Subject: serving refrigerator that drives itself

Hello,

Our group studies how people live with robots at home. We want a small refrigerator on wheels that comes when called, with a lit table top, and that brings its bottles up so nobody has to stoop. We will build ten a year for our test flats, and need to reach the electronics with hand tools.

It should carry 3 kg on the table and 7 kg of bottles: at least six standing, up to 65 mm across and 200 mm tall. In a 25 °C room they should stay below 10 °C. The table should come down to 850 mm or lower, rise to 950 mm or higher, and make its whole travel within 15 seconds. Its lights must form a coarse picture, at least 10 by 10 points, and it must know which of four places holds a plate.

The flats are narrow: at most 600 mm long and 520 mm wide, please. People sit beside it, with their feet close to its sides. Two of us carry it upstairs, so 45 kg empty is the limit. It should drive at 0.5 m/s, cross 5 mm door strips both ways, hold still on a 1 in 12 ramp with the power off, and stop short of open stairs on a level floor.

We run everything on 24 V nominal. Allow for an average of 90 W and four hours between charges. It must charge by itself; we will build the dock to suit the robot.

Guests will put their hands anywhere, so the moving table must not trap fingers. Spilt drinks and condensation must stay away from the electrics. It should also pass for furniture.

We can spend about €9,000 on each, for parts and outside work, with any tooling paid off within the first ten.

Regards

The designer's answer:

I size the structure and drive for 45 kg empty plus 10 kg of load: 55 kg, or 540 N. The awkward cases are the raised table loaded at its front edge, a door strip under the castors, and the ramp with no power.

**One lift for table and bottles**

Bottles and table must both rise. Two lifts would need a second motor, drive and set of guides, which costs money and mass. I hang the bottle basket from the table on four shoulder screws instead. Their heads slide freely for the first 50 mm, so the table can change height with the well shut. After that they pick up the lid, and the basket rises 310 mm. Total travel is 360 mm, from 730 to 1090 mm above the floor.

A central column would stand where the bottles go. I put two columns, 195 mm apart, at the rear, and accept the overhang. With about 8 kg of moving parts at the middle, 7 kg in the basket and 3 kg at the table's front edge, the moment is 13.3 + 13.4 + 11.5 = 38 N m. The ball bushes' centres are 67 mm apart in height, so each pair sees 38/0.067 = 570 N, or 285 N per bush against a rating of 882 N. The columns are hollow hardened shaft, 20 mm with a 14 mm bore. Half the moment on a section modulus of 597 mm³ gives 32 MPa. At full height they bend enough to lower the front edge by about 2.4 mm. The short guide span also multiplies any play in the bushes nearly six times at that edge.

A belt hoist would fall without a brake. Two Tr12 x 3 screws in polymer nuts hold by friction. A 600 rpm gear motor gives 30 mm/s, so the full stroke takes 12 s. The moving 18 kg weigh 177 N; I rate the lift at 250 N. At a screw efficiency of 0.25 that takes 250 × 0.003/(2π × 0.25) = 0.48 N m, just inside the motor's 0.5 N m. One toothed belt drives the first screw and another links the second.

For fingers, a tactile edge runs under the table's neck and another round the well's mouth. Either blocks the downward drive. Going up, the basket's hoop and rail follow a smooth shaft at 4 mm, so there is no ledge to shear against.

**Wheels in the middle**

With the drive axle in the middle, the robot turns within a circle of about 620 mm. An axle 160 mm further back would sweep about 900 mm, too much for a narrow flat. Four castors carry the corners, so the drive wheels must be sprung or an uneven floor would unload them.

Each wheel sits on a trailing arm, 96 mm behind its pivot. The spring stands 40 mm behind the pivot and is compressed from 92 to 78 mm at 14.8 N/mm: about 208 N. That gives 208 × 40/96 = 87 N at the wheel, and about 27 N of its own weight makes 114 N.

A 5 mm strip under a 50 mm castor asks for 0.75 of the castor's load in push. At 55 kg the castors bear 540 − 228 = 312 N. The leading pair's wheels trail 18 mm towards the middle, so they take 178/320 of that, or 174 N, and need 130 N. The hub motors give 6 N m each at peak, 171 N together. Driving forward, thrust presses the tyres down, because the pivot is ahead of the wheel and 38 mm above the floor. At a friction of 0.58 they grip to about 170 N. In reverse the same geometry lifts them, and grip falls to about 108 N. The castors then bear 355 N, so the leading pair needs 148 N. Backwards, the robot therefore takes a run at strips.

Rated torque of 3 N m gives 86 N, and the ramp needs 45 N. Gearless hub motors leave the space between the wheels to the battery, but they do not hold by themselves. Each has a spring-applied 2.5 N m brake, which makes 71 N for the pair. From 0.5 m/s, with 50 ms of delay, the brakes alone stop 55 kg in 25 + 97 = 122 mm. The cliff sensors look 180 mm ahead of the castors.

A parked body should not rock on its springs. A 550 N magnet clings to each arm, 160 mm from the pivot. At a friction of 0.17 it holds 15 N m against the 11 N m of spring and wheel.

**Cold above, electrics below, water past both**

The mat takes six 65 mm bottles in two rows of three, 130 x 195 mm on 192 x 204. At the lowest table height the hangers' heads stand 221 mm above it, so a 200 mm bottle clears them.

The well has about 0.42 m² of surface behind 25 mm of foam. At 15 K difference it leaks 0.42 × 0.035/0.025 × 15 = 9 W. A compressor would be more efficient, but brings a sealed refrigerant circuit that the group cannot open or repair. A 50 W thermoelectric module has to move only about a fifth of its input, and bolts between two aluminium sinks. It takes over half of the 90 W budget. The battery, 25.6 V and 15 Ah, holds 384 Wh: 4.3 hours at 90 W. It hangs low between the wheels. Two nickel-plated copper bars at the rear meet the dock.

Condensate runs down an 8 mm tube, past the electronics deck, into a drawer in the plinth. A forgotten drawer would overflow to the floor at 69 ml. A sealed level switch on its guide therefore senses the water through 4 mm of nylon and 0.5 mm of air, and stops the cooler at about 39 ml. The cabinet's top is a dish with a raised lip, and wipers stand round the columns.

**What ten a year allows**

A mould for one plinth half might cost €20,000, or €2,000 on each robot, more than a fifth of the budget. So none of our own parts is injection moulded. The plinth halves, lid pan and drip drawer are printed in nylon powder, which also gives the sensor seats their odd angles. Base plate, chassis deck and top ring are 4 mm aluminium, laser cut and tapped. The 424 mm square blank of the chassis deck weighs 1.9 kg; in steel it would be 5.6 kg, and there are several such plates to carry upstairs. Four short pillars join base plate and deck, and four slotted posts join deck and ring. Hubs and axles are turned. The neck is vacuum formed, which needs only one simple tool.

For the furniture look I bend 6 mm plywood with upright grain round 82 mm corners, and veneer it. The left side is a separate panel, held by two magnetic catches and two screws from below. Between the bumpers the plinth is set in 24 mm at each side for people's feet.

The top is 10 mm white acrylic, routed, with 144 opal dots at 30 mm pitch. Four identical light boards each serve a quarter and carry one infrared plate sensor, so one design is made four times.

Motors, bearings, ball bushes, screws, sensors, computer and driver are bought. The top's harness climbs a rear corner, hangs in a loop that takes up the lift's travel, and rises through a tube between the columns to a plug that mates as the table is lowered on. Motor cables leave through the hollow axles.

Assembly goes upwards: base plate with wheels and castors, the deck with lift drive and electronics, posts, carriage and guides, well and cooler, top ring, plywood wrap, rim, then the finished table with lid and basket. The plinth halves, side panel and battery close it up. Two clamp screws, reached from the rear of the neck, release the table again. Four thumb screws free the basket for cleaning.

**Against the brief**

- Size: met, 530 x 464 mm over the bumpers.
- Mass: estimated at 35 kg, without ballast and the larger battery; to be weighed with both.
- Table height and time: met by calculation, 730 to 1090 mm in 12 s.
- Loads of 3 and 7 kg: met by calculation for columns, guides and lift drive; the whole load path is to be tested.
- Bottles: met, six of 65 x 200 mm.
- Below 10 °C: to be tested.
- Lights: met, 12 by 12 points. Plates: one sensor in each quarter; to be tested through the white acrylic.
- Speed: met forwards on a clear floor, 0.5 m/s; within 1 m of anything in its path it is held to 0.25 m/s. The path is its own width and 100 mm at each side; if walls it merely passes counted too, they would slow it nearly everywhere in narrow flats.
- Door strips: met forwards by calculation; missed in reverse at full mass from a standstill, where 108 N of grip faces 148 N. The controller therefore takes a run of 100 mm: at 0.25 m/s the robot brings 55 × 0.25²/2 = 1.7 J, and the missing 40 N over the climb's 15 mm take at most 0.6 J; to be tested.
- Ramp: met by calculation, 71 N against 45 N.
- Stairs: 122 mm against 180 mm by calculation; to be tested.
- Four hours at 90 W: missed. The pack lasts 4.3 hours by calculation, but only when it is new and used to the end; 80% of its 384 Wh lasts 3.4 hours. A 20 Ah pack must replace it: 80% of 512 Wh lasts 4.55 hours. It is a third larger and does not fit between pivots, camera and lift drive as they stand; how these can make room has to be worked out.
- Nominal 24 V: met. Self-charging: contacts provided; to be tested with the dock.
- Fingers: missed at the lid. Its cover shuts on a ledge round the well's mouth, 39 mm wide at the front, and only the inner 4.5 mm of that has a tactile edge. Further out a finger takes about half the weight of lid and basket, 34 N from the bottles alone; the rest bears on the ledge's far side. The cover needs a tactile edge of its own. Elsewhere provided for; to be tested.
- Spills: provided for; to be tested.
- Access with hand tools: the power board is close behind the side panel; reach to the computer, on the far side, is to be tested.
- Furniture look: for the group to judge.
- €9,000: not costed; parts, outside work and a tenth of the tooling have to be priced before release. One shared lift, no injection moulds and bought drives serve it.

The main weakness is tipping. With the robot empty, the table fully up and both castors of one side swivelled inwards, about 343 × 128/1090 = 40 N sideways at the table's edge is enough. A wider foot would cure it, but would stand where people put their feet. So the plinth's corners, which the castors fill, must widen into the 36 mm of foam at the bumpers' ends, clear of feet, and take the castors along; how far, and with what ballast, has to be worked out and proved by pulling at the raised table. As even all 36 mm and 45 kg give only 441 × 164/1090 = 66 N, a warning not to lean on it is printed on the table top, along both side edges, where people sit. The rear bumper is as wide as the front one; at 404 mm it would leave 18 mm of the cabinet bare at each side. The flanks have no bumpers, so a foot beside the plinth is not felt when the robot turns: missed. They need touch strips. These take room from people's feet, and the drip drawer opens through the left flank, so the strips' thickness and height, and the turning speed that they allow, have to be worked out. Reversing is limited to 0.25 m/s for the sake of the bumper's 40 mm of overtravel. With 50 ms of delay again, 55 kg stop in 12.5 + 24 = 37 mm. That is too close to call met: the brakes' real delay must be measured, and the speed set by it. Hard starts can lift a castor pair, so the controller keeps to 0.5 m/s². With the centre of gravity taken as high as 0.7 m, that shifts 35 × 0.5 × 0.7/0.32 = 38 N of the 64 N on the empty robot's leading pair. Ordinary stops keep to it too. A stop by the brakes shifts 71 × 0.7/0.32 = 155 N, far more than the 51 N on the trailing pair, and can lift it. So that the robot cannot pitch over, a lower speed with the table raised, or brakes that bite in stages yet stop it short of stairs and within the bumpers' overtravel, must be worked out and then tested with the table raised.

The wider corners with their ballast, the touch strips, the lid's tactile edge, the gentler brake stop and the 20 Ah pack are not in the model that follows yet, and all of them hold up release.

design.py (build123d, millimetres) builds the pieces and their assembly, and ends with product, the parts list, where each made piece names the folder of its shop programs. Its other words: bodies: what moves as one, the first standing still; joins: how the copies of a body hold; joints: a tree, each at 0 in the pose drawn; stops: copies that meet at the end of a range; couples: gears, screws, belts and cables; followers: pushed along until they touch; rolls: how it runs on the floor; springs: their two ends; cables: drawn only; order: each copy with the way it comes from, and how far; show: about six seconds of the product at work; along: threaded on before the wire is fixed; carries: the load of its use; yearly: how many are made in a year; spec: the ratings, loads, sizes and flows of such a product; drives: what moves each axis; tools: tool points with their payload; unit: two parts of one bought reducer or screw. Part 1 of 4:

FILE: design.py
"""Self-driving serving refrigerator with a lit table top that lifts a bottle basket out of its cold well.

It drives toward -y. Its left side, +x, is the service side.
"""

import math

from build123d import *


UP, DOWN, LEFT, RIGHT, FRONT, REAR = (0, 0, 1), (0, 0, -1), (1, 0, 0), (-1, 0, 0), (0, -1, 0), (0, 1, 0)
SIDES = (1, -1)
CUT = Mode.SUBTRACT
PITCH = {3: 0.5, 4: 0.7, 5: 0.8, 6: 1, 8: 1.25}  # ISO metric coarse
CLEAR = {3: 3.4, 4: 4.5, 5: 5.5, 6: 6.6, 10: 10.5}  # ISO 273


def four(dx, dy, x=0, y=0):
    """The corners of a rectangle, dx and dy each way from (x, y)."""
    return [(x + i * dx, y + j * dy) for j in (-1, 1) for i in SIDES]


def circle_of(radius, count, start=0, x=0, y=0):
    turns = [math.radians(start + k * 360 / count) for k in range(count)]
    return [(x + radius * math.cos(a), y + radius * math.sin(a)) for a in turns]


def shifted(spots, *centres):
    return [(cx + x, cy + y) for cx, cy in centres for x, y in spots]


def quartered(spots):
    """The spots in all four quarters, turned about the middle."""
    return [tuple(Vector(x, y).rotate(Axis.Z, 90 * k))[:2] for k in range(4) for x, y in spots]


# ---------------------------------------------------------------- lit top
TOP_Z, TOP_W, TOP_R, TOP_T, TOP_EDGE = 780, 444, 88, 10, 3
DOT_PITCH, DOT_COUNT, DOT_D = 30, 12, 7
DOTS = [((i - (DOT_COUNT - 1) / 2) * DOT_PITCH, (j - (DOT_COUNT - 1) / 2) * DOT_PITCH) for j in range(DOT_COUNT) for i in range(DOT_COUNT)]
NECK_W, NECK_R, NECK_T, NECK_EDGE, NECK_DRAFT = 414, 74, 3, 7, 3
PCB_T, BOARD_R, BOARD_HOLE, STANDOFF_L = 1.6, 3, 3.2, 16
TOP_POCKET_W, TOP_POCKET_R, TOP_POCKET = 362, 7, 4  # the masks sit in it; it keeps the weight low
MASK_T, MASK_HOLE = 10, 14
LIGHT_BOARD_W, LIGHT_BOARD_AT = 178, DOT_COUNT * DOT_PITCH / 4
LIGHT_BOARD_HOLES = [(60, 60), (-60, 60), (60, -60), (-60, -30)]
LIGHT_SOCKET, PLATE_SENSOR, SENSOR_DRIVER, SENSOR_POCKET, SENSOR_SKIN = (-60, -60), (0, 0), (-60, 30), 11, 1.5
DOT_HEAD_D, DOT_HEAD_T, DOT_PLAY = 9, 1, 0.1
CARRIER_W, CARRIER_D, CARRIER_R, CARRIER_T, CARRIER_WINDOW = 320, 396, 20, 2, 90
TOP_SCREW_Y, INSERT_DEEP, BONDED_INSERT = 189, 7.5, 5.1
PINCH_AT, PINCH_W, PINCH_H = 190, 14, 5  # the safety edge that rounds off the neck
UNDER_TOP_Z = TOP_Z - TOP_T
DOT_Z, DOT_L = UNDER_TOP_Z + TOP_POCKET, TOP_T - TOP_POCKET
LIGHT_BOARD_Z = DOT_Z - MASK_T - PCB_T
CARRIER_Z = LIGHT_BOARD_Z - STANDOFF_L
TOP_SPACER_L = UNDER_TOP_Z - CARRIER_Z - CARRIER_T
LIGHT_STANDOFFS = quartered(shifted(LIGHT_BOARD_HOLES, (LIGHT_BOARD_AT, LIGHT_BOARD_AT)))
PLATE_SENSORS = quartered(shifted([PLATE_SENSOR], (LIGHT_BOARD_AT, LIGHT_BOARD_AT)))

# ---------------------------------------------------------------- cabinet
CABINET_W, CABINET_R, WRAP_T, WRAP_Z, WRAP_H = 440, 82, 6, 138, 540
SEAM_X, SEAM_GAP = 136, 2
INSIDE, INSIDE_R = CABINET_W / 2 - WRAP_T, CABINET_R - WRAP_T
RIM_Z, RIM_FLOOR, RIM_H, RIM_LIP, RIM_COVE, RIM_EDGE, RIM_PLAY = 667, 5, 14, 6, 6, 2, 0.4
HATCH_AT, HATCH_W, HATCH_D, HATCH_R, HATCH_GAP = (-24, -34), 252, 310, 15, 1.2
INSERT_W, INSERT_SWEEP = 5, 60  # the dark crescent at the hatch's corner
INSERT_R = HATCH_R + HATCH_GAP + INSERT_W / 2
HATCH_CORNER = (HATCH_AT[0] + HATCH_W / 2 - HATCH_R, HATCH_AT[1] - HATCH_D / 2 + HATCH_R)
RIM_PADS = [(185, -110), (185, 125), (30, 190), (-70, 190)]
SPEAKER_AT, MICROPHONES_AT, MICROPHONE_PITCH, MICROPHONE_SCREW = (184, -30), (184, 55), 16, 36
MICROPHONES = [(0, (k - 1.5) * MICROPHONE_PITCH) for k in range(4)]
CLEAT_T, CLEAT_FOOT, CLEAT_H, CLEAT_L, CLEAT_HOLE = 4, 20, 30, 40, 11.5  # angle 30 x 20 x 4
CLEAT_X, CLEAT_Y, CLEAT_FLOAT = 110, 80, 1.5
WIPER_WALL, MEMBRANE_T = 3, 0.3
CATCH_X, CATCH_Y, CATCH_SCREW, STRIKE_T = 202, 115, 17, 1.5
SWITCH_Y, STOP_Z, MAIN_SWITCH_Z, SWITCH_HOLE = 100, 590, 510, 22.3  # IEC 60947-5-1 panel hole
STOP_STROKE = 4
SWITCH_X, POCKET_W, POCKET_WALL, POCKET_FLOOR, POCKET_FLANGE = 195, 62, 2, 3, 4  # both switches are sunk into the side panel
VENT_W, VENT_L, VENT_PITCH, VENT_COUNT = 6, 90, 12, 8

# ---------------------------------------------------------------- frame
BASE_Z, BASE_W, BASE_D, BASE_R, PLATE_T = 70, 380, 408, 46, 4
DECK_Z, MIDDLE_Z, MIDDLE_T, RING_Z = 156, 340, 2, 651
BASE_TOP, DECK_TOP, RING_TOP = BASE_Z + PLATE_T, DECK_Z + PLATE_T, RING_Z + PLATE_T
DECK_W, DECK_R = 2 * INSIDE - 4, INSIDE_R - 2
POST_AT, POST_W, SLOT_W, SLOT_LIP, SLOT_DEEP, POST_TAP = 170, 20, 5.2, 1.8, 6.5, 16  # profile 20 x 20 with slot 5
POSTS, POST_FACE = four(POST_AT, POST_AT), POST_AT - POST_W / 2
PILLAR_D, PILLAR_BORE, PILLAR_SEAT, PILLAR_PILOT, PILOT_L = 16, 6, 1, 9, 3
PILLAR_SEAT_D, POST_WASHER_T = PILLAR_D + 0.2, 1
POST_DOWELS, DOWEL_SEAT = four(POST_AT + 9, POST_AT), 4.98  # a dowel 5 in its outer slot keeps each post from turning
MIDDLE_SCREW_Z = MIDDLE_Z - 18
SKIRT_W, SKIRT_D, SKIRT_R, SKIRT_T, SKIRT_Z, SKIRT_TOP, LUG_T = 392, 420, 52, 3, 25, 150, 8
SKIRT_END_SCREW, SKIRT_SIDE_SCREW = (70, 196), (183, 92)
BATTERY_W, BATTERY_D, BATTERY_H, BATTERY_Z, BAY_T = 140, 215, 72, 28, 1.2
BAY_SCREWS, BATTERY_LID_SCREWS = four(45, 123), four(86, 36, y=-18)
BATTERY_SOCKET, BATTERY_PLUG = (50, 46), (16, 8, 12, 7)  # x and z; XT60: width, height, grip, nose
POLE_X, BATTERY_CORE = 3.6, 3.6
GROMMETS = {"left": (93, 0), "right": (-93, 0), "charge": (66, 52), "battery": (5, -98), "front": (5, -135), "rear": (-90, 136)}
BUMPER_LEAD = (54, 33)  # x and z
BUMPER_DEEP, BUMPER_Z, BUMPER_H, BUMPER_NOTCH = 55, 26, 26, (164, 12)
BUMPER = (464, 105, 90)  # width, corner radius and reach round the plinth
BASE_GROMMETS, GROMMET_D = four(BUMPER_LEAD[0], 146), 16

# ---------------------------------------------------------------- wheels and suspension
WHEEL_D, TRACK, TYRE_W, HUB_D = 140, 330, 36, 118
AXLE_Z = WHEEL_D / 2
AXLE_D, AXLE_FLATS, AXLE_BORE, LEAD_SLOT_Z, LEAD_SLOT_L, LEAD_SLOT_W = 12, 10, 6, -6, 10, 7
COVER_SCREWS = circle_of(55.5, 6)
ARM_X, ARM_T, ARM_TOP, ARM_SWING = 120, 12, 20, 6
AXLE_END = ARM_X - ARM_T / 2 - TRACK / 2
BRAKE_D, BRAKE_L, BRAKE_SQUARE, BRAKE_SCREWS = 76, 16.5, 26, [(26, 12), (-26, 12)]
PIVOT_Y, PIVOT_Z = -96, 38  # low, so that the wheels' push hardly lifts the body
SLEEVE_D, SLEEVE_L, BUSH_SEAT = 16, 42, 10
CAP_T, CAP_SCREW_Y, ARM_STOP_Y, BUMP_STOP, DROOP_STOP = 10, 13, 57, (12, 6), (10, 3)
FORK_GAP, FORK_BLOCK, FORK_CHEEK, FORK_H, FORK_L, FORK_FLOOR, FORK_TAPS = SLEEVE_L + 2.2, 12, 5.6, 42, 28, 10, four(14, 7)
# Each spring gives 14.8 N/mm and 208 N as fitted, which with the wheel's own weight is 114 N on the floor.
SEAT_T, SEAT_H, SPRING_D, SPRING_WIRE, SPRING_COILS, SPRING_FREE, SPRING_Y, SPRING_STEP = 3, 16, 28, 3.5, 7, 92, -56, 6
BRIDGE_T, BRIDGE_SCREWS, SPRINGS = 4, [(22, 0), (-22, 0)], [(s * ARM_X, SPRING_Y) for s in SIDES]
SPRING_Z = AXLE_Z + SPRING_STEP + SEAT_T
SPRING_L = DECK_TOP - SEAT_T - SPRING_Z
# While it is parked a magnet clings to each arm and holds 15 N m against the 11 of spring and wheel, so the body cannot rock on the springs.
LOCK_Y, LOCK_Z, LOCK_D, LOCK_L, LOCK_GAP, LOCK_TAP = 44, 116, 40, 27, 0.3, 10
LEAF_T, LEAF_W, LEAF_BEND, LEAF_FOOT, LEAF_SCREWS = 1, 36, 1, 12, [(-7, 12), (-7, -12)]
LOCK_X = ARM_X - ARM_T / 2 - LOCK_GAP - LOCK_L
LEAF_Z = BASE_TOP + BAY_T
CASTORS, CASTOR_D, CASTOR_TRAIL = four(146, 160), 50, 18

# ---------------------------------------------------------------- lift
LIFT_X, LIFT_Y, COLUMN_SPAN, LIFT_DOWN, LIFT_UP = -22, 170, 195, 50, 310
COLUMN_SPOTS = [(s * COLUMN_SPAN / 2, 0) for s in SIDES]
COLUMNS = shifted(COLUMN_SPOTS, (LIFT_X, LIFT_Y))
COLUMN_D, COLUMN_BORE, TUBE_D, TUBE_WALL = 20, 14, 16, 1.5
BEAM_T, YOKE_Z, CLAMP_EAR, CLAMP_HALF, CLAMP_SCREW, CLAMP_SLIT, NUT_SCREW = 15, 226, 30, 16, 20, 4.4, 16
HEAD_Z = CARRIER_Z - BEAM_T
NECK_Z = HEAD_Z - NECK_T
NECK_H = UNDER_TOP_Z - NECK_Z - 0.3
COLUMN_L, TUBE_L = CARRIER_Z - YOKE_Z, 502
SOCKET_COLLAR, SOCKET_NOSE, SOCKET_D, PLUG_SIZE, PLUG_SCREWS = 6, 8, 12, (34, 20, 12), [(13, 0), (-13, 0)]
TOP_SCREWS, HEAD_ARM_W, HEAD_SINK, HEAD_SINK_DEEP = four(COLUMN_SPAN / 2, TOP_SCREW_Y, LIFT_X), 26, 8.5, 5
HEAD_SCREWS = shifted(COLUMN_SPOTS, (0, -40), (0, -170), (0, -290))
GUIDE_Z, GUIDE_T, GUIDE_SCREW_Z, LOOP_AT = 562, 3, 584, (30, 192)
BUSH_SCREWS, HOUSING_SCREWS, MOTOR_SCREWS = circle_of(21.5, 4, 45), circle_of(18, 3, 90), circle_of(14, 4, 45)
BUSH_HOLE, BUSH_FLANGE = 32.02, 8  # 32 G7, bored at the same centres as the yoke
HOUSING_D, HOUSING_H, HOUSING_LIP, BEARING_CAP_T = 46, 16, 2, 3  # for two 708 bearings
HOUSING_PILOT, BEARING_W, BEARING_NIP = 25, 7, 0.3  # the pair stands proud of pocket and journal, so that cap and nut clamp it
LIFT_SPACER = (5, 30, 8, 8, 10)  # thread, length, stud, across flats, tapped depth
LEAD_SCREW_L = 400
LIFT_PLATE_TOP = DECK_Z - LIFT_SPACER[1]
LIFT_PLATE_Z = LIFT_PLATE_TOP - PLATE_T
LIFT_SPACERS = shifted([(31, 0), (-31, 0)], *COLUMNS) + [(COLUMNS[0][0], 122)]
LIFT_BUFFERS = [(LIFT_X + s * 50, LIFT_Y - 7) for s in SIDES]
SCREW_LEAD, BELT_PITCH, BELT_W, PULLEY_TEETH, MOTOR_SPAN = 3, 3, 9, 20, 82.5  # Tr12 x 3 and HTD 3M
MOTOR_AT = (COLUMNS[0][0], LIFT_Y - MOTOR_SPAN)
UPPER_PULLEY_Z, LOWER_PULLEY_Z, PULLEY_MIDDLE = LIFT_PLATE_Z - 1, LIFT_PLATE_Z - 42, 13.85
PULLEY_R, BELT_BACK, IDLER_D, IDLER_TRAVEL = PULLEY_TEETH * BELT_PITCH / (2 * math.pi), 0.8, 16, 10
IDLER_AT = (LIFT_X, LIFT_Y - PULLEY_R - BELT_BACK - IDLER_D / 2)

# ---------------------------------------------------------------- cold well, lid, basket and cooler
# Liner and baffle are flush with the mouth all round, so the basket rises in a smooth shaft with no edge to shear against.
MOUTH_AT, MOUTH_W, MOUTH_D, MOUTH_R = (LIFT_X, -25), 224, 250, 24
COOLER_BAY, LINER_T, FOAM_T, LINER_GROOVE = 34, 1.2, 25, (-0.2, 3.2)
WELL_AT, WELL_W, WELL_D, WELL_R = (MOUTH_AT[0] + COOLER_BAY / 2, MOUTH_AT[1]), MOUTH_W + COOLER_BAY, MOUTH_D, MOUTH_R
BAFFLE_T, BAFFLE_PLAY, BAFFLE_WING, BAFFLE_LIFT, BAFFLE_RIBS, BAFFLE_RIB_T = 2, 0.3, 16, 8, (34, 92), 1.5
GRILLE_SLOT, GRILLE_PITCH, GRILLES = 4, 6.5, [(6, 54, 0), (8, 30, 0), (8, 36, 72)]  # count, length and height over the fan; too narrow for a finger
COLLAR_T, GROOVE_DEEP, REBATE_W, MOUTH_EDGE_W, GASKET_W = RIM_Z - RING_TOP, 4, 10, 4.5, 4
EDGE_LEAD = (MOUTH_AT[0] + MOUTH_W / 2 + 3.5, 50)
COLLAR_AT = (-7, -29)
COLLAR_SCREWS = four(153, 65, COLLAR_AT[0], 0)
LINER_Z = MIDDLE_Z + MIDDLE_T + FOAM_T + LINER_T
HANGER_D, HANGER_L, HANGER_X = 10, 70, 93
HANGERS, BASKET_SCREWS = four(HANGER_X, 80), four(84, 50)  # from the mouth's middle
# The lid hangs loosely on thin webs, through which the hangers slide, so the lift cannot press it down.
HANGER_PLAY, HANGER_POCKET, HANGER_BOSS, LID_LEAD_IN, SEAL_D, SEAL_T = 1.5, 23, 30, 1.2, 20, 1
SEAL_POCKET = SEAL_T + 0.5
PAN_Z, PAN_FLOOR, PAN_WALL = 638, 3, 2.5
BASKET_Z, BASKET_X, BASKET_Y, STIRRUP_Y, BAR_T = 376, 101.5, 115, BASKET_SCREWS[-1][1], 3  # at full lift all of it clears the rim's lip
STIRRUP_D, FLOOR_WIRE_D, HOOP_D, WIRE_PITCH, WIRE_COUNT, WIRE_BEND, HOOP_Z, RAIL_Z = 5, 4, 4, 30, 6, 10, 396, 470
HOOP_BEND = 18  # hoop and rail follow the shaft at 4, too close for a finger
MAT_W, MAT_D, MAT_T, MAT_R = 192, 204, 0.8, 6  # the width is between its kerbs
KERB_H, KERB_BEND = 10, 1  # the mat's turned-up sides keep tall bottles from under the hangers' heads
KERB_X = (MAT_W + MAT_T) / 2
SET_DOWN = 0.08  # of a resistance weld
FLOOR_WIRE_Z = BASKET_Z + (STIRRUP_D + FLOOR_WIRE_D) / 2 - SET_DOWN
MAT_Z = FLOOR_WIRE_Z + FLOOR_WIRE_D / 2
DRAIN_AT, DRAIN_D, DRAIN_WALL = (108, 88), 8, 1.5
TRAY_SIZE, TRAY_Z, TRAY_WALL, TRAY_PLAY, TRAY_CATCH = (104, 34, 28), 29, 2, 0.5, 1.2
TRAY_AT, TRAY_GUIDE_L, TRAY_EAR_T, TRAY_EARS = (SKIRT_W / 2 - TRAY_SIZE[0], 94), 72, 4, [(8, 25), (8, -25)]  # from its inner end
LEVEL_D, LEVEL_T, LEVEL_X, LEVEL_Z = 28, 14, TRAY_AT[0] - TRAY_WALL - TRAY_PLAY, TRAY_Z + 15  # the level switch looks through the guide's inner end
DRAIN_HOLE, DRAIN_Z = DRAIN_D + 0.3, TRAY_Z + TRAY_SIZE[2] + 3
DRAIN_L = LINER_Z - DRAIN_Z
COOLER_AT = (WELL_AT[0] + WELL_W / 2, WELL_AT[1], 540)  # on the liner's inside
MODULE_W, MODULE_T, STACK_SCREW, BUNG_Y, PROBE_DROP = 40, 4, 32, 50, 60
SINK_X = LINER_T + FOAM_T + MODULE_T
SINK_BASE, SINK_L, SINK_HALF, FIN_H, FIN_T, FIN_GAP, FIN_COUNT, SINK_CHANNEL = 6, 150, 60.4, 32, 1.6, 4.8, 8, 12
COLD_SINK_W, COLD_SINK_L, COLD_SINK_H, COLD_GAP, COLD_PITCH, COLD_GAPS, SINK_TAP = 56, 110, 18, 4.5, 6.5, 7, 8
SHROUD_T, SHROUD_BEND, SHROUD_SCREW_X, SHROUD_SCREW_Z = 3, 4, 52, 50
STACK_GASKET, GASKET_HOLE, MODULE_LEAD_Z, MODULE_LEAD_D = (64, 100, 6), 3.8, 12, 1.8
CUT_OUT_AT, CUT_OUT_L = (44, MODULE_LEAD_Z), 15
FIN_TIP_X = SINK_X + SINK_BASE + FIN_H
HOT_FAN, COLD_FAN = (92, 15, 82.5, 4.3), (60, 10, 50, 3.4)  # side, depth, hole pitch, hole

# ---------------------------------------------------------------- electrics
UNITS = {  # middle, size, screws
    "Wheel driver": ((0, -10), (130, 97, 31), four(70, 30)),
    "Computer": ((-85, -133), (117, 112, 37), four(63.5, 35)),
    "Converter 12 V": ((-120, 55), (46, 36, 20), [(-28, 0), (28, 0)]),
    "Converter 5 V": ((-120, 105), (46, 36, 20), [(-28, 0), (28, 0)]),
    "Inertial unit": ((-135, -10), (26, 26, 12), [(-18, 0), (18, 0)]),
}
POWER_AT, POWER_SIZE, POWER_HOLES = (88, -130), (130, 110), four(60, 50)
CONTROL_AT, CONTROL_SIZE, CONTROL_HOLES = (-15, 90), (130, 90), four(60, 40)
POWER_SOCKETS = {
    "battery": (-42, 44), "switch": (-4, 44), "wheels": (44, 44), "supply": (50, -12), "converters": (-26, -12), "charge": (-46, -34),
    "stop": (-20, -48), "logic": (12.5, -48), "brakes": (38, -48)}
CONTROL_SOCKETS = {
    "supply": (45, -37), "motor": (52, -2.5), "cooler": (48, 37), "fans": (36, 37), "thermistors": (25, 37), "limits": (11, 37), "top": (-14, 37), "lights": (-42, 37),
    "rear": (-58, 18), "front": (-46, -37), "inhibit": (-34, -37), "mouth": (-24, -37), "logic": (-7.2, -37), "locks": (57, 20), "level": (57, -22), "computer": (-CONTROL_SIZE[0] / 2, -12)}
HARNESS_D, RISER, HOLDER_ZS = 7, (168, 196), (300, 480)
JUNCTION_Y, JUNCTION_H = -132, 12
SCANNER_Y, SCAN_Z, SCANNER_SCREWS = -176, 121.5, four(20, 20)
CAMERA_Y, CAMERA_Z, CAMERA_SCREW, BRACKET_SCREW, BRACKET_T = -180, 53, 22.5, (36, -163), 2
SONAR_X, SONAR_Z, SONAR_D = 85, 95, 16
# The cliff sensors look out and down from the plinth's corners. They meet the floor 180 ahead of the leading castors and 90 outside them.
CLIFF_Z, CLIFF_SPLAY, CLIFF_DIP, CLIFF_INSET, CLIFF_D, CLIFF_SEAT, CLIFF_L = 100, 30, 35, 6, 11, 8, 14
# The overhang sensors look up from both ends, 22 to 82 degrees. They see a table's edge from 1500 to 90 away, and a seat from 850 to 50.
OVERHANG_X, OVERHANG_Z, OVERHANG_OUT, OVERHANG_RISE, BLISTER_L = 120, 102, 6, 52, 26
BAR_ZS, BAR_SCREW = (54, 92), 35  # the charging bars lie inside the cabinet's outline; the dock reaches over the bumper
CONTACT_STUD = (4, 8, 8, 7, 6.5)  # thread, length, stud, across flats, tapped depth
LUG_PALM, LUG_REACH, LUG_TUBE, LUG_BARREL, LUG_WASHER_T, CHARGE_CORE = 1.6, 14, 4.2, 7, 0.9, 2.8

# ---------------------------------------------------------------- what it carries
PLATES, CAKES = [(97, -86), (-91, 87)], [(100, -86), (-92, 98)]
BERRIES, LEAVES = [(104, -125), (123, -128), (-84, 57), (-65, 56)], [(123, -128), (-65, 56)]
PLATE_D, PLATE_H, PLATE_FLOOR, BERRY_D = 192, 17, 6, 18
BOTTLES = four(60, 60, *MOUTH_AT)


# ================================================================ features, for use inside a BuildPart
def block(x0, x1, y0, y1, z0, z1, mode=Mode.ADD):
    with Locations(((x0 + x1) / 2, (y0 + y1) / 2, (z0 + z1) / 2)):
        Box(abs(x1 - x0), abs(y1 - y0), abs(z1 - z0), mode=mode)


def slab(width, depth, radius, z0, z1, centre=(0, 0), mode=Mode.ADD):
    with BuildSketch(Plane.XY.offset(z0)) as outline:
        with Locations(centre):
            RectangleRounded(width, depth, radius)
    extrude(outline.sketch, amount=z1 - z0, mode=mode)


def band(width, depth, radius, inner, outer, z0, z1, centre=(0, 0), mode=Mode.ADD):
    """A closed band between two offsets of a rounded rectangle."""
    with BuildSketch(Plane.XY.offset(z0)) as outline:
        with Locations(centre):
            RectangleRounded(width + 2 * outer, depth + 2 * outer, radius + outer)
            RectangleRounded(width + 2 * inner, depth + 2 * inner, radius + inner, mode=CUT)
    extrude(outline.sketch, amount=z1 - z0, mode=mode)


def rounds(d, z0, z1, spots=((0, 0),), plane=Plane.XY, mode=Mode.ADD):
    with BuildSketch(plane.offset(z0)) as circles:
        with Locations(*spots):
            Circle(d / 2)
    extrude(circles.sketch, amount=z1 - z0, mode=mode)


def holes(d, z0, z1, spots=((0, 0),), plane=Plane.XY):
    rounds(d, z0, z1, spots, plane, CUT)


def blind_threads(d, z0, z1, spots, plane=Plane.XY):
    """Tapped from z0 up to z1; the core hole runs on."""
    holes(d, z0, z1, spots, plane)
    holes(d - PITCH[d], z0, z1 + 2.5 * PITCH[d], spots, plane)


def slots(length, width, turn, z0, z1, spots, plane=Plane.XY):
    with BuildSketch(plane.offset(z0)) as outline:
        with Locations(*spots):
            SlotOverall(length, width, rotation=turn)
    extrude(outline.sketch, amount=z1 - z0, mode=CUT)


def hexagon(across, z0, z1, mode=Mode.ADD):
    with BuildSketch(Plane.XY.offset(z0)) as outline:
        RegularPolygon(across / 2, 6, major_radius=False)
    extrude(outline.sketch, amount=z1 - z0, mode=mode)


def turned(profile):
    """A body of revolution about z through points (radius, z)."""
    with BuildSketch(Plane.XZ) as half:
        Polygon(*profile, align=None)
    revolve(half.sketch, Axis.Z)


def sleeve(d, bore, z0, z1, edge):
    """The profile of a tube with chamfered outer edges."""
    r = d / 2
    return [(bore / 2, z0), (r - edge, z0), (r, z0 + edge), (r, z1 - edge), (r - edge, z1), (bore / 2, z1)]


def bent(fold, start, end):
    """Sheet bent square at each corner of its middle line, from start to end along the plane's normal."""
    plane, corners, t, radius = fold
    points = [Vector(*p) for p in corners]
    ways = [(b - a).normalized() for a, b in zip(points, points[1:])]
    normals = [Vector(-w.Y, w.X) * t / 2 for w in ways]
    mitres = [normals[0], *(a + b for a, b in zip(normals, normals[1:])), normals[-1]]
    left, right = [[p + m * s for p, m in zip(points, mitres)] for s in SIDES]
    with BuildSketch(plane.offset(start)) as section:
        Polygon(*[(p.X, p.Y) for p in right + left[::-1]], align=None)
        for k in range(1, len(points) - 1):
            inner, outer = (left, right) if ways[k - 1].cross(ways[k]).Z > 0 else (right, left)
            fillet(section.vertices().sort_by_distance(inner[k])[0], radius)
            fillet(section.vertices().sort_by_distance(outer[k])[0], radius + t)
    extrude(section.sketch, amount=end - start, dir=plane.z_dir)


def wire(corners, d, radius=WIRE_BEND):
    with BuildLine() as path:
        FilletPolyline(*corners, radius=radius)
    with BuildSketch(Plane(corners[0], z_dir=Vector(corners[1]) - Vector(corners[0]))) as section:
        Circle(d / 2)
    sweep(section.sketch, path.wire())


def bottom_edges(builder):
    return builder.faces().sort_by(Axis.Z)[0].outer_wire().edges()


def top_edges(builder):
    return builder.faces().sort_by(Axis.Z)[-1].outer_wire().edges()


def round_part(profile):
    with BuildPart() as part:
        turned(profile)
    return part.part


# ================================================================ lit top
def make_top():
    with BuildPart() as top:
        slab(TOP_W, TOP_W, TOP_R, 0, TOP_T)
        fillet(top_edges(top) + bottom_edges(top), TOP_EDGE)
        slab(TOP_POCKET_W, TOP_POCKET_W, TOP_POCKET_R, 0, TOP_POCKET, mode=CUT)
        holes(DOT_D, 0, TOP_T, DOTS)
        holes(SENSOR_POCKET, 0, TOP_T - SENSOR_SKIN, PLATE_SENSORS)  # infrared passes the opal skin
        holes(BONDED_INSERT, 0, INSERT_DEEP, TOP_SCREWS)  # for knurled inserts M4, set in epoxy
    return top.part


DOT_R, DOT_HEAD_R = (DOT_D - DOT_PLAY) / 2, DOT_HEAD_D / 2
LIGHT_DOT = [(0, -DOT_HEAD_T), (DOT_HEAD_R, -DOT_HEAD_T), (DOT_HEAD_R, 0), (DOT_R, 0), (DOT_R, DOT_L), (0, DOT_L)]
TOP_SPACER = sleeve(10, CLEAR[4], 0, TOP_SPACER_L, 0.4)


def make_light_dot():
    """Its head stops it flush with the top and closes the joint, which the cement fills."""
    return round_part(LIGHT_DOT)


def make_top_spacer():
    return round_part(TOP_SPACER)


def make_light_mask():
    """Keeps each lamp's light in its own dot. Further holes clear screw heads, sensors and socket pins."""
    lamps = shifted([spot for spot in DOTS if min(spot) > 0], (-LIGHT_BOARD_AT, -LIGHT_BOARD_AT))
    with BuildPart() as mask:
        slab(LIGHT_BOARD_W, LIGHT_BOARD_W, BOARD_R, 0, MASK_T)
        holes(MASK_HOLE, 0, MASK_T, [*lamps, *LIGHT_BOARD_HOLES, LIGHT_SOCKET, PLATE_SENSOR, SENSOR_DRIVER])
    return mask.part


def circuit_board(size, screws):
    with BuildPart() as board:
        slab(*size, BOARD_R, 0, PCB_T)
        holes(BOARD_HOLE, 0, PCB_T, screws)
    return board.part


def make_light_board():
    return circuit_board((LIGHT_BOARD_W, LIGHT_BOARD_W), LIGHT_BOARD_HOLES)


def make_carrier():
    with BuildPart() as carrier:
        slab(CARRIER_W, CARRIER_D, CARRIER_R, 0, CARRIER_T)
        slab(CARRIER_WINDOW, CARRIER_WINDOW, 8, 0, CARRIER_T, mode=CUT)  # the light boards' plugs
        for centre in four(103, 75):  # lightening
            slab(72, 68, 8, 0, CARRIER_T, centre, CUT)
        holes(4.2, 0, CARRIER_T, LIGHT_STANDOFFS)  # for clinch standoffs M3
        holes(CLEAR[4], 0, CARRIER_T, TOP_SCREWS + shifted(HEAD_SCREWS, (LIFT_X, LIFT_Y)))
        holes(CLEAR[3], 0, CARRIER_T, shifted(PLUG_SCREWS, (LIFT_X, LIFT_Y)))
    return carrier.part


def neck_body(inset, height):
    """The neck as a solid, set in from its outside, with the draft of its forming tool."""
    with BuildPart() as body:
        for z in (inset, height):
            less = inset + (NECK_H - z) * math.tan(math.radians(NECK_DRAFT))
            with BuildSketch(Plane.XY.offset(z)):
                RectangleRounded(NECK_W - 2 * less, NECK_W - 2 * less, NECK_R - less)
        loft(ruled=True)
        fillet(bottom_edges(body), NECK_EDGE - inset)
    return body.part


NECK_HOLES = {
    COLUMN_D + 2: COLUMNS,
    TUBE_D + 2: [(LIFT_X, LIFT_Y)],
    HANGER_D + 2: shifted(HANGERS, MOUTH_AT),
    CLEAR[4]: shifted(HEAD_SCREWS, (LIFT_X, LIFT_Y)) + [(LIFT_X + 40, LIFT_Y + 4)],  # the last is for the pinch strip's lead
}
CLAMP_XS = [LIFT_X + s * (COLUMN_SPAN / 2 + CLAMP_SCREW) for s in SIDES]
KEY_HOLE = 11.5  # reaches the head's clamp screws from the rear


def make_neck():
    outside, room = neck_body(0, NECK_H), neck_body(NECK_T, NECK_H + 1)
    with BuildPart() as neck:
        add(outside)
        add(room, mode=CUT)
        for d, spots in NECK_HOLES.items():
            holes(d, -1, NECK_T + 1, spots)
        holes(KEY_HOLE, -NECK_W / 2, -NECK_W / 2 + 9, [(x, NECK_T + BEAM_T / 2) for x in CLAMP_XS], Plane.XZ)
    return neck.part


def make_pinch_strip():
    """It opens its contacts under 10 N and then gives 3 more; the lift stops within 1."""
    neck = neck_body(0, NECK_H)
    with BuildPart() as strip:
        band(2 * PINCH_AT, 2 * PINCH_AT, NECK_R - NECK_W / 2 + PINCH_AT, 0, PINCH_W, -PINCH_H, 2)
        fillet(bottom_edges(strip), PINCH_H)
        add(neck, mode=CUT)
    return strip.part


def make_harness_socket():
    """It sits in the cable tube's mouth, and is no wider than the tube."""
    spigot, nose, tip = TUBE_D / 2 - TUBE_WALL - 0.05, SOCKET_D / 2, SOCKET_COLLAR + SOCKET_NOSE
    with BuildPart() as socket:
        turned([(0, -12), (spigot - 0.5, -12), (spigot, -11.5), (spigot, 0), (TUBE_D / 2, 0), (TUBE_D / 2, SOCKET_COLLAR - 1), (TUBE_D / 2 - 1, SOCKET_COLLAR),
                (nose, SOCKET_COLLAR), (nose, tip - 1), (nose - 1, tip), (0, tip)])
        block(-nose, nose, nose - 1, nose, SOCKET_COLLAR, tip, CUT)  # key
    return socket.part


def make_top_plug():
    """It hangs under the carrier, and meets its socket after the columns have entered the head."""
    width, depth, height = PLUG_SIZE
    with BuildPart() as plug:
        slab(width, depth, 3, -height, 0)
        holes(SOCKET_D + 0.6, -height, SOCKET_NOSE - height)
        chamfer(plug.faces().sort_by(Axis.Z)[0].inner_wires()[0].edges(), 1)
        block(-4, 4, SOCKET_D / 2 - 0.7, SOCKET_D / 2 + 1, 1 - height, 0)  # key
        holes(3, -6, 0, PLUG_SCREWS)
    return plug.part


# ================================================================ cabinet
WRAP_MIDDLE = INSIDE + WRAP_T / 2
WRAP_END, PANEL_END = SEAM_X - SEAM_GAP / 2, SEAM_X + SEAM_GAP / 2
WRAP = (Plane.XY, [(WRAP_END, WRAP_MIDDLE), (-WRAP_MIDDLE, WRAP_MIDDLE), (-WRAP_MIDDLE, -WRAP_MIDDLE), (WRAP_END, -WRAP_MIDDLE)], WRAP_T, INSIDE_R)
SIDE_PANEL = (Plane.XY, [(PANEL_END, -WRAP_MIDDLE), (WRAP_MIDDLE, -WRAP_MIDDLE), (WRAP_MIDDLE, WRAP_MIDDLE), (PANEL_END, WRAP_MIDDLE)], WRAP_T, INSIDE_R)
CLEAT = [(0, 0), (0, CLEAT_H), (-CLEAT_T, CLEAT_H), (-CLEAT_T, CLEAT_T), (-CLEAT_FOOT, CLEAT_T), (-CLEAT_FOOT, 0)]


def make_wrap():
    with BuildPart() as wrap:
        bent(WRAP, 0, WRAP_H)
    return wrap.part


def round_switches(width, x0, x1, drop=0, mode=Mode.ADD):
    """An upright slot with a switch in the middle of each end."""
    with BuildSketch(Plane.YZ.offset(x0)) as outline:
        with Locations((SWITCH_Y, (STOP_Z + MAIN_SWITCH_Z) / 2 - drop)):
            SlotCenterToCenter(STOP_Z - MAIN_SWITCH_Z, width, rotation=90)
    extrude(outline.sketch, amount=x1 - x0, mode=mode)


def make_side_panel():
    vents = [(COOLER_AT[1] + (k - (VENT_COUNT - 1) / 2) * VENT_PITCH, COOLER_AT[2] - WRAP_Z) for k in range(VENT_COUNT)]
    with BuildPart() as panel:
        bent(SIDE_PANEL, 0, WRAP_H)
        slots(VENT_L, VENT_W, 90, INSIDE, CABINET_W / 2, vents, Plane.YZ)
        round_switches(POCKET_W + 2 * POCKET_WALL + 0.6, INSIDE, CABINET_W / 2, WRAP_Z, CUT)
    return panel.part


def make_switch_pocket():
    """It keeps both switches within the front bumper's width. The stop button stands out by more than its stroke, for a flat palm."""
    face, outside = CABINET_W / 2, POCKET_W + 2 * POCKET_WALL
    with BuildPart() as pocket:
        round_switches(outside, SWITCH_X - POCKET_FLOOR, face)
        round_switches(outside + 2 * POCKET_FLANGE, face, face + POCKET_WALL)
        round_switches(POCKET_W, SWITCH_X, face + POCKET_WALL, mode=CUT)
        fillet(pocket.faces().sort_by(Axis.X)[-1].edges(), 1)
        holes(SWITCH_HOLE, SWITCH_X - POCKET_FLOOR, SWITCH_X, [(SWITCH_Y, z) for z in (STOP_Z, MAIN_SWITCH_Z)], Plane.YZ)
    return pocket.part


def make_cleat():
    with BuildPart() as cleat:
        with BuildSketch(Plane.YZ):
            Polygon(*CLEAT, align=None)
        extrude(amount=CLEAT_L / 2, both=True)
        holes(4, 0, CLEAT_T, [(0, -CLEAT_HOLE)])
    return cleat.part


def make_strike():
    with BuildPart() as strike:
        slab(36, 14, 2, 0, STRIKE_T)
    return strike.part


def crescent(width, centre, mode=Mode.ADD):
    with BuildSketch() as outline:
        with BuildLine(mode=Mode.PRIVATE):
            arc = CenterArc(centre, INSERT_R, -INSERT_SWEEP, INSERT_SWEEP)
        SlotArc(arc, width)
    extrude(outline.sketch, amount=RIM_FLOOR, dir=UP, mode=mode)


RIM_W, RIM_R = 2 * (INSIDE - RIM_PLAY), INSIDE_R - RIM_PLAY
SOUND_HOLE, SOUND_HOLES = 2.5, shifted([(0, 0), *circle_of(6, 6), *circle_of(12, 12)], SPEAKER_AT) + shifted(MICROPHONES, MICROPHONES_AT)
RIM_SINK = 9  # for ISO 10642 M4


def make_rim():
    with BuildPart() as dish:
        slab(RIM_W - 2 * RIM_LIP, RIM_W - 2 * RIM_LIP, RIM_R - RIM_LIP, RIM_FLOOR, RIM_H + 1)
        fillet(bottom_edges(dish), RIM_COVE)
    with BuildPart() as rim:
        slab(RIM_W, RIM_W, RIM_R, 0, RIM_H)
        add(dish.part, mode=CUT)
        fillet(rim.faces().sort_by(Axis.Z)[-1].edges(), RIM_EDGE)
        slab(HATCH_W + 2 * HATCH_GAP, HATCH_D + 2 * HATCH_GAP, HATCH_R + HATCH_GAP, 0, RIM_FLOOR, HATCH_AT, CUT)
        crescent(INSERT_W + 0.4, HATCH_CORNER, CUT)
        holes(SOUND_HOLE, 0, RIM_FLOOR, SOUND_HOLES)
        holes(COLUMN_D + 2 * WIPER_WALL, 0, RIM_FLOOR, COLUMNS)
        holes(TUBE_D + 2 * WIPER_WALL, 0, RIM_FLOOR, [(LIFT_X, LIFT_Y)])
        with Locations(*[(x, y, RIM_FLOOR) for x, y in COLLAR_SCREWS]):
            CounterSinkHole(CLEAR[4] / 2, RIM_SINK / 2, counter_sink_angle=90)
    return rim.part


def make_wiper(rod):
    """It stands up from the rim's dish and keeps spills off the guides."""
    r, seat = rod / 2, rod / 2 + WIPER_WALL - 0.05
    return round_part([(r + 1, 0), (seat - 0.5, 0), (seat, 0.5), (seat, RIM_FLOOR), (r + 5, RIM_FLOOR), (r + 5, RIM_FLOOR + 1.5), (r + 0.8, RIM_FLOOR + 4),
                       (r, RIM_FLOOR + 4), (r, RIM_FLOOR + 3), (r + 1, RIM_FLOOR + 1.5)])


def make_membrane(width, depth):
    with BuildPart() as membrane:
        slab(width, depth, 5, 0, MEMBRANE_T)
    return membrane.part


def make_dark_insert():
    with BuildPart() as insert:
        crescent(INSERT_W, (0, 0))
    return insert.part


def cliff_eye(side):
    """The seat of a cliff sensor in a front corner of the plinth; its normal is the beam."""
    out, dip = Vector(FRONT).rotate(Axis.Z, side * CLIFF_SPLAY), math.radians(CLIFF_DIP)
    corner = Vector(side * (SKIRT_W / 2 - SKIRT_R), SKIRT_R - SKIRT_D / 2, CLIFF_Z)
    return Plane(corner + out * (SKIRT_R - CLIFF_INSET), out.cross(Vector(UP)), out * math.cos(dip) + Vector(DOWN) * math.sin(dip))


CLIFF_EYES = [cliff_eye(s) for s in SIDES]
OVERHANG_EYES = [Plane((s * OVERHANG_X, -SKIRT_D / 2 - OVERHANG_OUT, OVERHANG_Z), LEFT, Vector(FRONT).rotate(Axis.X, -OVERHANG_RISE)) for s in SIDES]


def skirt_half():
    """The front half of the plinth, with the sensors' seats, its stiffening ledge and the lugs that go under the base plate."""
    for eye in CLIFF_EYES:
        rounds(CLIFF_D + 9, -CLIFF_SEAT, 20, plane=eye)
    slab(SKIRT_W - 2, SKIRT_D - 2, SKIRT_R - 1, SKIRT_Z, SKIRT_TOP, mode=Mode.INTERSECT)
    for eye in OVERHANG_EYES:  # a blister on the wall's outside
        rounds(CLIFF_D + 8, -BLISTER_L, -CLIFF_SEAT, plane=eye)
        block(eye.origin.X - CLIFF_D, eye.origin.X + CLIFF_D, 1 - SKIRT_D / 2, 0, SKIRT_Z, SKIRT_TOP, CUT)
        rounds(CLIFF_D + 8, -CLIFF_SEAT, 0, plane=eye)
    band(SKIRT_W, SKIRT_D, SKIRT_R, -SKIRT_T, 0, SKIRT_Z, SKIRT_TOP)
    band(SKIRT_W, SKIRT_D, SKIRT_R, -8, 0, SKIRT_TOP - SKIRT_T, SKIRT_TOP)
    block(-SKIRT_W, SKIRT_W, -0.5, SKIRT_D, 0, DECK_Z, CUT)
    (ex, ey), (sx, sy) = SKIRT_END_SCREW, SKIRT_SIDE_SCREW
    for s in SIDES:
        block(s * ex - 10, s * ex + 10, 1 - SKIRT_D / 2, 7 - ey, BASE_Z - LUG_T, BASE_Z)
        block(s * (sx - 7), s * (SKIRT_W / 2 - 1), -sy - 10, 10 - sy, BASE_Z - LUG_T, BASE_Z)
        holes(CLEAR[4], BASE_Z - LUG_T, BASE_Z, [(s * ex, -ey), (s * sx, -sy)])
    holes(SONAR_D, SKIRT_D / 2 - SKIRT_T, SKIRT_D / 2, [(s * SONAR_X, SONAR_Z) for s in SIDES], Plane.XZ)
    holes(4.5, SKIRT_D / 2 - SKIRT_T, SKIRT_D / 2, [BUMPER_LEAD], Plane.XZ)
    for eye in CLIFF_EYES:
        holes(CLIFF_D, -CLIFF_SEAT, 0, plane=eye)
        holes(CLIFF_D + 4, 0, 20, plane=eye)
    for eye in OVERHANG_EYES:
        holes(CLIFF_D, -CLIFF_SEAT, 0, plane=eye)
        holes(CLIFF_D + 3, -BLISTER_L, -CLIFF_SEAT, plane=eye)


def make_front_skirt():
    with BuildPart() as skirt:
        skirt_half()
        block(-SKIRT_W, SKIRT_W, -SKIRT_D, SCANNER_Y + 20, SCAN_Z - 5.5, SCAN_Z + 5.5, CUT)  # the scanner's slot
        slots(88, 22, 0, SKIRT_D / 2 - SKIRT_T, SKIRT_D / 2, [(0, CAMERA_Z)], Plane.XZ)  # the camera's window
    return skirt.part


def make_rear_skirt():
    face, tray_y, tray_half = SKIRT_D / 2, -TRAY_AT[1], TRAY_SIZE[1] / 2 + TRAY_PLAY
    with BuildPart() as skirt:
        skirt_half()
        holes(CLEAR[3], face - SKIRT_T, face, [(s * BAR_SCREW, z) for s in SIDES for z in BAR_ZS], Plane.XZ)
        holes(9.5, face - SKIRT_T, face, [(0, z) for z in BAR_ZS], Plane.XZ)  # the contact studs pass without touching
        slots(20, 5, 90, face - SKIRT_T, face, [(k * VENT_PITCH, SCAN_Z) for k in range(-10, 11)], Plane.XZ)  # air inlet
        block(-SKIRT_W / 2, SKIRT_T - SKIRT_W / 2, tray_y - tray_half, tray_y + tray_half, TRAY_Z, TRAY_Z + TRAY_SIZE[2] + 2, CUT)  # the drip tray's window
    return skirt.part


def make_bumper(width, radius, reach):
    """Over its width it leads everything hard by more than its 40 of overtravel. Laden, the robot stops in 35 from the 0.25 m/s at which it nears things.

    The notch clears the camera's view, and at the rear the charging bars.
    """
    top, (notch_w, notch_h) = BUMPER_Z + BUMPER_H, BUMPER_NOTCH
    with BuildPart() as strip:
        slab(width, SKIRT_D + 2 * BUMPER_DEEP, radius, BUMPER_Z, top)
        fillet(top_edges(strip) + bottom_edges(strip), 4)
        slab(SKIRT_W, SKIRT_D, SKIRT_R, BUMPER_Z, top, mode=CUT)
        block(-SKIRT_W, SKIRT_W, reach - SKIRT_D / 2, SKIRT_D, 0, DECK_Z, CUT)
        with BuildSketch(Plane.XZ):
            with Locations((0, top)):
                RectangleRounded(notch_w, 2 * notch_h, 10)
        extrude(amount=SKIRT_D, mode=CUT)
    return strip.part


BAR_SIZE = (90, 12, 8)


def make_charging_bar():
    """The current leaves by a brass stud, on which the lug is clamped metal to metal. The two screws through the skirt only hold the bar."""
    with BuildPart() as bar:
        slab(*BAR_SIZE[:2], 4, 0, BAR_SIZE[2])
        holes(3, 0, BAR_SIZE[2], [(s * BAR_SCREW, 0) for s in SIDES])
        holes(CONTACT_STUD[0], 0, BAR_SIZE[2])
    return bar.part


# ================================================================ frame
FORK_SCREWS = shifted(FORK_TAPS, (ARM_X, PIVOT_Y), (-ARM_X, PIVOT_Y))
SKIRT_SCREWS = sorted(four(*SKIRT_END_SCREW) + four(*SKIRT_SIDE_SCREW), key=lambda spot: spot[1])
BRACKET_SCREWS = [(s * BRACKET_SCREW[0], BRACKET_SCREW[1]) for s in SIDES]
WRAP_SCREWS = four(CLEAT_X, INSIDE - CLEAT_HOLE) + [(CLEAT_HOLE - INSIDE, s * CLEAT_Y) for s in SIDES]
PANEL_SCREWS = [(INSIDE - CLEAT_HOLE, s * CLEAT_Y) for s in SIDES]
UNIT_SCREWS = [spot for middle, _, screws in UNITS.values() for spot in shifted(screws, middle)]
TRAY_SCREWS = shifted(TRAY_EARS, TRAY_AT)
LOCK_SCREWS = [(s * x, y) for s in SIDES for x, y in shifted(LEAF_SCREWS, (LOCK_X, LOCK_Y))]
BOARD_STANDOFFS = shifted(POWER_HOLES, POWER_AT) + shifted(CONTROL_HOLES, CONTROL_AT)
CATCH_SCREWS = [(CATCH_X, s * CATCH_Y + k * CATCH_SCREW) for s in SIDES for k in SIDES]
MICROPHONE_SCREWS = shifted([(0, s * MICROPHONE_SCREW) for s in SIDES], MICROPHONES_AT)


def make_base_plate():
    with BuildPart() as plate:
        slab(BASE_W, BASE_D, BASE_R, 0, PLATE_T)
        slab(BATTERY_W + 2, BATTERY_D + 2, 3, 0, PLATE_T, mode=CUT)
        for s in SIDES:
            slab(80, WHEEL_D + 16, 4, 0, PLATE_T, (s * (TRACK / 2 + 19), 0), CUT)  # wheel
            slab(60, 125, 4, 0, PLATE_T, (s * (ARM_X + 14), -15.5), CUT)  # arm, spring and brake
            slab(64, 20, 8, 0, PLATE_T, (s * ARM_X, 0), CUT)  # motor cable
        slots(30, 14, 90, 0, PLATE_T, four(CLEAT_X, INSIDE - CLEAT_HOLE + 8))  # a driver reaches the wrap's screws
        holes(CLEAR[10], 0, PLATE_T, CASTORS)
        holes(CLEAR[5], 0, PLATE_T, POSTS + FORK_SCREWS)
        holes(PILLAR_SEAT_D, PLATE_T - PILLAR_SEAT, PLATE_T, POSTS)  # the pillars stand in these seats
        holes(DRAIN_D + 3, 0, PLATE_T, [DRAIN_AT])
        holes(CLEAR[3], 0, PLATE_T, shifted(SCANNER_SCREWS, (0, SCANNER_Y)))
        holes(4, 0, PLATE_T, BAY_SCREWS + BATTERY_LID_SCREWS + LOCK_SCREWS + SKIRT_SCREWS + BRACKET_SCREWS)
        holes(3, 0, PLATE_T, TRAY_SCREWS)
        holes(GROMMET_D, 0, PLATE_T, BASE_GROMMETS)  # leads from under the plate
    return plate.part


PILLAR_L = DECK_Z - BASE_TOP
PILLAR = [*sleeve(PILLAR_D, PILLAR_BORE, -PILLAR_SEAT, PILLAR_L, 0.3)[:-1], (PILLAR_PILOT / 2, PILLAR_L), *sleeve(PILLAR_PILOT, PILLAR_BORE, PILLAR_L, PILLAR_L + PILOT_L, 0.5)[3:]]


def make_pillar():
    """Its bolt clamps washer, base plate, pillar and deck against the post."""
    return round_part(PILLAR)


def cleat_slots(spots):
    """Each runs square to its wall, so that the cleat can be set against the wood."""
    for x, y in spots:
        slots(CLEAR[4] + 2 * CLEAT_FLOAT, CLEAR[4], 90 * (abs(y) > abs(x)), 0, PLATE_T, [(x, y)])

def make_chassis_deck():
    tube, loop = Vector(LIFT_X, LIFT_Y), Vector(LOOP_AT)
    with BuildPart() as deck:
        slab(DECK_W, DECK_W, DECK_R, 0, PLATE_T)
        slots(100, 9, 90, 0, PLATE_T, [(x, 85) for x in (132, 148, 164, 180)])  # air for the cooler
        holes(PILLAR_PILOT + 0.2, 0, PLATE_T, POSTS)
        holes(DOWEL_SEAT, 0, PLATE_T, POST_DOWELS)
        cleat_slots(WRAP_SCREWS + PANEL_SCREWS)
        holes(25, 0, PLATE_T, COLUMNS)  # the lead nuts dip through
        slots((loop - tube).length + 11, 11, (loop - tube).get_angle(Vector(LEFT)), 0, PLATE_T, [(tube + loop) / 2])  # and the harness's loop
        holes(CLEAR[5], 0, PLATE_T, LIFT_SPACERS)
        slots(42, 39, 90, 0, PLATE_T, [MOTOR_AT])
        holes(GROMMET_D, 0, PLATE_T, GROMMETS.values())
        holes(DRAIN_D + 3, 0, PLATE_T, [DRAIN_AT])
        holes(SPRING_D + 1, 0, PLATE_T, SPRINGS)
        holes(4.2, 0, PLATE_T, BOARD_STANDOFFS)  # for clinch standoffs M3
        holes(4, 0, PLATE_T, shifted(BRIDGE_SCREWS, *SPRINGS))
        holes(3, 0, PLATE_T, UNIT_SCREWS)
    return deck.part


def make_post():
    face, length = POST_W / 2, RING_Z - DECK_TOP
    half_slot = [(face + 1, SLOT_W / 2), (face - SLOT_LIP, SLOT_W / 2), (face - SLOT_LIP, 5.5), (6.6, 5.5), (face - SLOT_DEEP, 2.4)]
    with BuildPart() as post:
        with BuildSketch():
            RectangleRounded(POST_W, POST_W, 1.5)
            with PolarLocations(0, 4):
                Polygon(*half_slot, *[(x, -y) for x, y in half_slot[::-1]], align=None, mode=CUT)
            Circle((5 - PITCH[5]) / 2, mode=CUT)
        extrude(amount=length)
        holes(5, 0, POST_TAP)
        holes(5, length - POST_TAP, length)
    return post.part


MIDDLE_FLANGE, MIDDLE_LINE = POST_FACE - MIDDLE_T / 2, MIDDLE_T / 2
MIDDLE_DECK = (Plane.YZ, [(-MIDDLE_FLANGE, -28), (-MIDDLE_FLANGE, MIDDLE_LINE), (MIDDLE_FLANGE, MIDDLE_LINE), (MIDDLE_FLANGE, -28)], MIDDLE_T, MIDDLE_T)
FRAME_HALF = POST_AT + POST_W / 2


def make_middle_deck():
    with BuildPart() as deck:
        bent(MIDDLE_DECK, -FRAME_HALF, FRAME_HALF)
        slab(COLUMN_SPAN + 2 * CLAMP_EAR + 8, 60, 4, -30, MIDDLE_T, (LIFT_X, LIFT_Y), CUT)  # the yoke passes here
        for centre in four(64, 56, *WELL_AT):  # lightening
            slab(108, 92, 12, 0, MIDDLE_T, centre, CUT)
        holes(DRAIN_D + 6, 0, MIDDLE_T, [DRAIN_AT])
        holes(CLEAR[5], -POST_FACE, POST_FACE, [(s * POST_AT, MIDDLE_SCREW_Z - MIDDLE_Z) for s in SIDES], Plane.XZ)
    return deck.part


RING_WINDOWS = {(0, -188): (190, 24), (-183, 0): (26, 110), (-183, 122): (26, 50), (-183, -122): (26, 50), (LIFT_X, 143): (120, 18)}  # lightening


def make_upper_ring():
    with BuildPart() as ring:
        slab(DECK_W, DECK_W, DECK_R, 0, PLATE_T)
        slab(WELL_W + 28, WELL_D + 28, WELL_R + 14, 0, PLATE_T, WELL_AT, CUT)  # clear of the cold liner
        for centre, (width, depth) in RING_WINDOWS.items():
            slab(width, depth, 8, 0, PLATE_T, centre, CUT)
        holes(BUSH_HOLE, 0, PLATE_T, COLUMNS)
        holes(TUBE_D + 4, 0, PLATE_T, [(LIFT_X, LIFT_Y)])
        holes(34, 0, PLATE_T, [SPEAKER_AT])
        holes(12, 0, PLATE_T, [MICROPHONES_AT])
        holes(6.2, 0, PLATE_T, POSTS)  # it finds its place on the columns before it is screwed down
        cleat_slots(WRAP_SCREWS)
        holes(5, 0, PLATE_T, shifted(BUSH_SCREWS, *COLUMNS))
        holes(4, 0, PLATE_T, COLLAR_SCREWS)
        holes(3, 0, PLATE_T, CATCH_SCREWS + MICROPHONE_SCREWS)
    return ring.part


def hat(plane, brim, wall, brim_z, crown_z):
    return plane, [(-brim, brim_z), (-wall, brim_z), (-wall, crown_z), (wall, crown_z), (wall, brim_z), (brim, brim_z)], BAY_T, BAY_T


BATTERY_BAY = hat(Plane.YZ, 132, BATTERY_D / 2 + 1.25, -BAY_T / 2, BATTERY_Z - BASE_Z - BAY_T / 2)
BATTERY_LID = hat(Plane.XZ, 94, BATTERY_W / 2 + 1.25, BAY_T / 2, BATTERY_Z + BATTERY_H - BASE_TOP + BAY_T / 2)


def make_battery_bay():
    with BuildPart() as bay:
        bent(BATTERY_BAY, -65, 65)
        holes(CLEAR[4], -BAY_T, 0, BAY_SCREWS)
        with BuildSketch(Plane.XZ):  # the battery's plug goes in through the front wall
            with Locations((BATTERY_SOCKET[0], BATTERY_SOCKET[1] - BASE_Z)):
                RectangleRounded(BATTERY_PLUG[0] + 3, BATTERY_PLUG[1] + 3, 2)
        extrude(amount=BATTERY_D, mode=CUT)
    return bay.part


def make_battery_lid():
    with BuildPart() as lid:
        bent(BATTERY_LID, -70, 70)
        slab(104, 104, 10, 0, BATTERY_H, mode=CUT)  # lightening
        holes(CLEAR[4], 0, BAY_T, BATTERY_LID_SCREWS + LOCK_SCREWS)
        slots(30, 20, 0, 0, BAY_T, [(s * 99, 0) for s in SIDES])  # the motor cables swing here
    return lid.part


CAMERA_BRACKET = (Plane.YZ, [(BRACKET_T / 2, -28), (BRACKET_T / 2, -BRACKET_T / 2), (25, -BRACKET_T / 2)], BRACKET_T, BRACKET_T)


def make_camera_bracket():
    with BuildPart() as bracket:
        bent(CAMERA_BRACKET, -44, 44)
        holes(CLEAR[4], -BRACKET_T, 0, shifted(BRACKET_SCREWS, (0, -CAMERA_Y)))
        slots(20, 9, 90, -BRACKET_T, 0, [(x, 25) for x, _ in SCANNER_SCREWS[:2]])  # round the scanner's screw heads
        holes(CLEAR[3], -BRACKET_T, 0, [(s * CAMERA_SCREW, CAMERA_Z - BASE_Z) for s in SIDES], Plane.XZ)
    return bracket.part


# ================================================================ hub motors: z points outward, from the tyre's middle
BEARING_SEAT = 27.98 / 2  # 28 N7 for bearings 6001
WHEEL_FLOAT = 0.3  # end play between the axle's shoulders, so the cover can't pinch the bearings
HUB = [(0, 25), (20, 25), (25, 20), (61.5, 20), (62, 19.5), (62, TYRE_W / 2), (HUB_D / 2, TYRE_W / 2), (HUB_D / 2, -13.5), (HUB_D / 2 - 0.5, -14),
       (52.5, -14), (52, -13.5), (52, 10), (48, 10), (48, 14),  # seat of the magnet ring
       (14.5, 14), (BEARING_SEAT, 14.5), (BEARING_SEAT, 22 + WHEEL_FLOAT), (11.5, 22 + WHEEL_FLOAT), (11.5, 23), (0, 23)]
NOSE_END, NOSE_ROOT = -29, -22  # the cover's square nose drives the brake's disc
HUB_COVER = [(7, NOSE_END), (16.5, NOSE_END), (17, NOSE_END + 0.5), (17, NOSE_ROOT), (19, NOSE_ROOT), (23, -18), (58, -18), (58.5, -17.5), (58.5, -14),
             (51.98, -14), (51.98, -12.5), (51.5, -12),  # pilot in the hub
             (14.5, -12), (BEARING_SEAT, -12.5), (BEARING_SEAT, -20), (11.5, -20), (11.5, -20.6), (7, -20.6)]
JOURNAL, STATOR_SEAT = (AXLE_D - 0.01) / 2, 16.04 / 2  # 12 g6 for the standing rings of bearings 6001; the stator's seat is knurled and 0.04 tight
AXLE = [(AXLE_BORE / 2, AXLE_END), (5.5, AXLE_END), (JOURNAL, AXLE_END + 0.5), (JOURNAL, -12), (8, -12), (8, -5), (9.5, -5), (9.5, -3), (STATOR_SEAT, -3),
        (STATOR_SEAT, 13.5), (7.5, 14), (JOURNAL, 14), (JOURNAL, 21.5), (5.5, 22), (0, 22), (0, -3.5), (AXLE_BORE / 2, -3.5)]
HUB_FACE, HUB_TAP = -14, 8
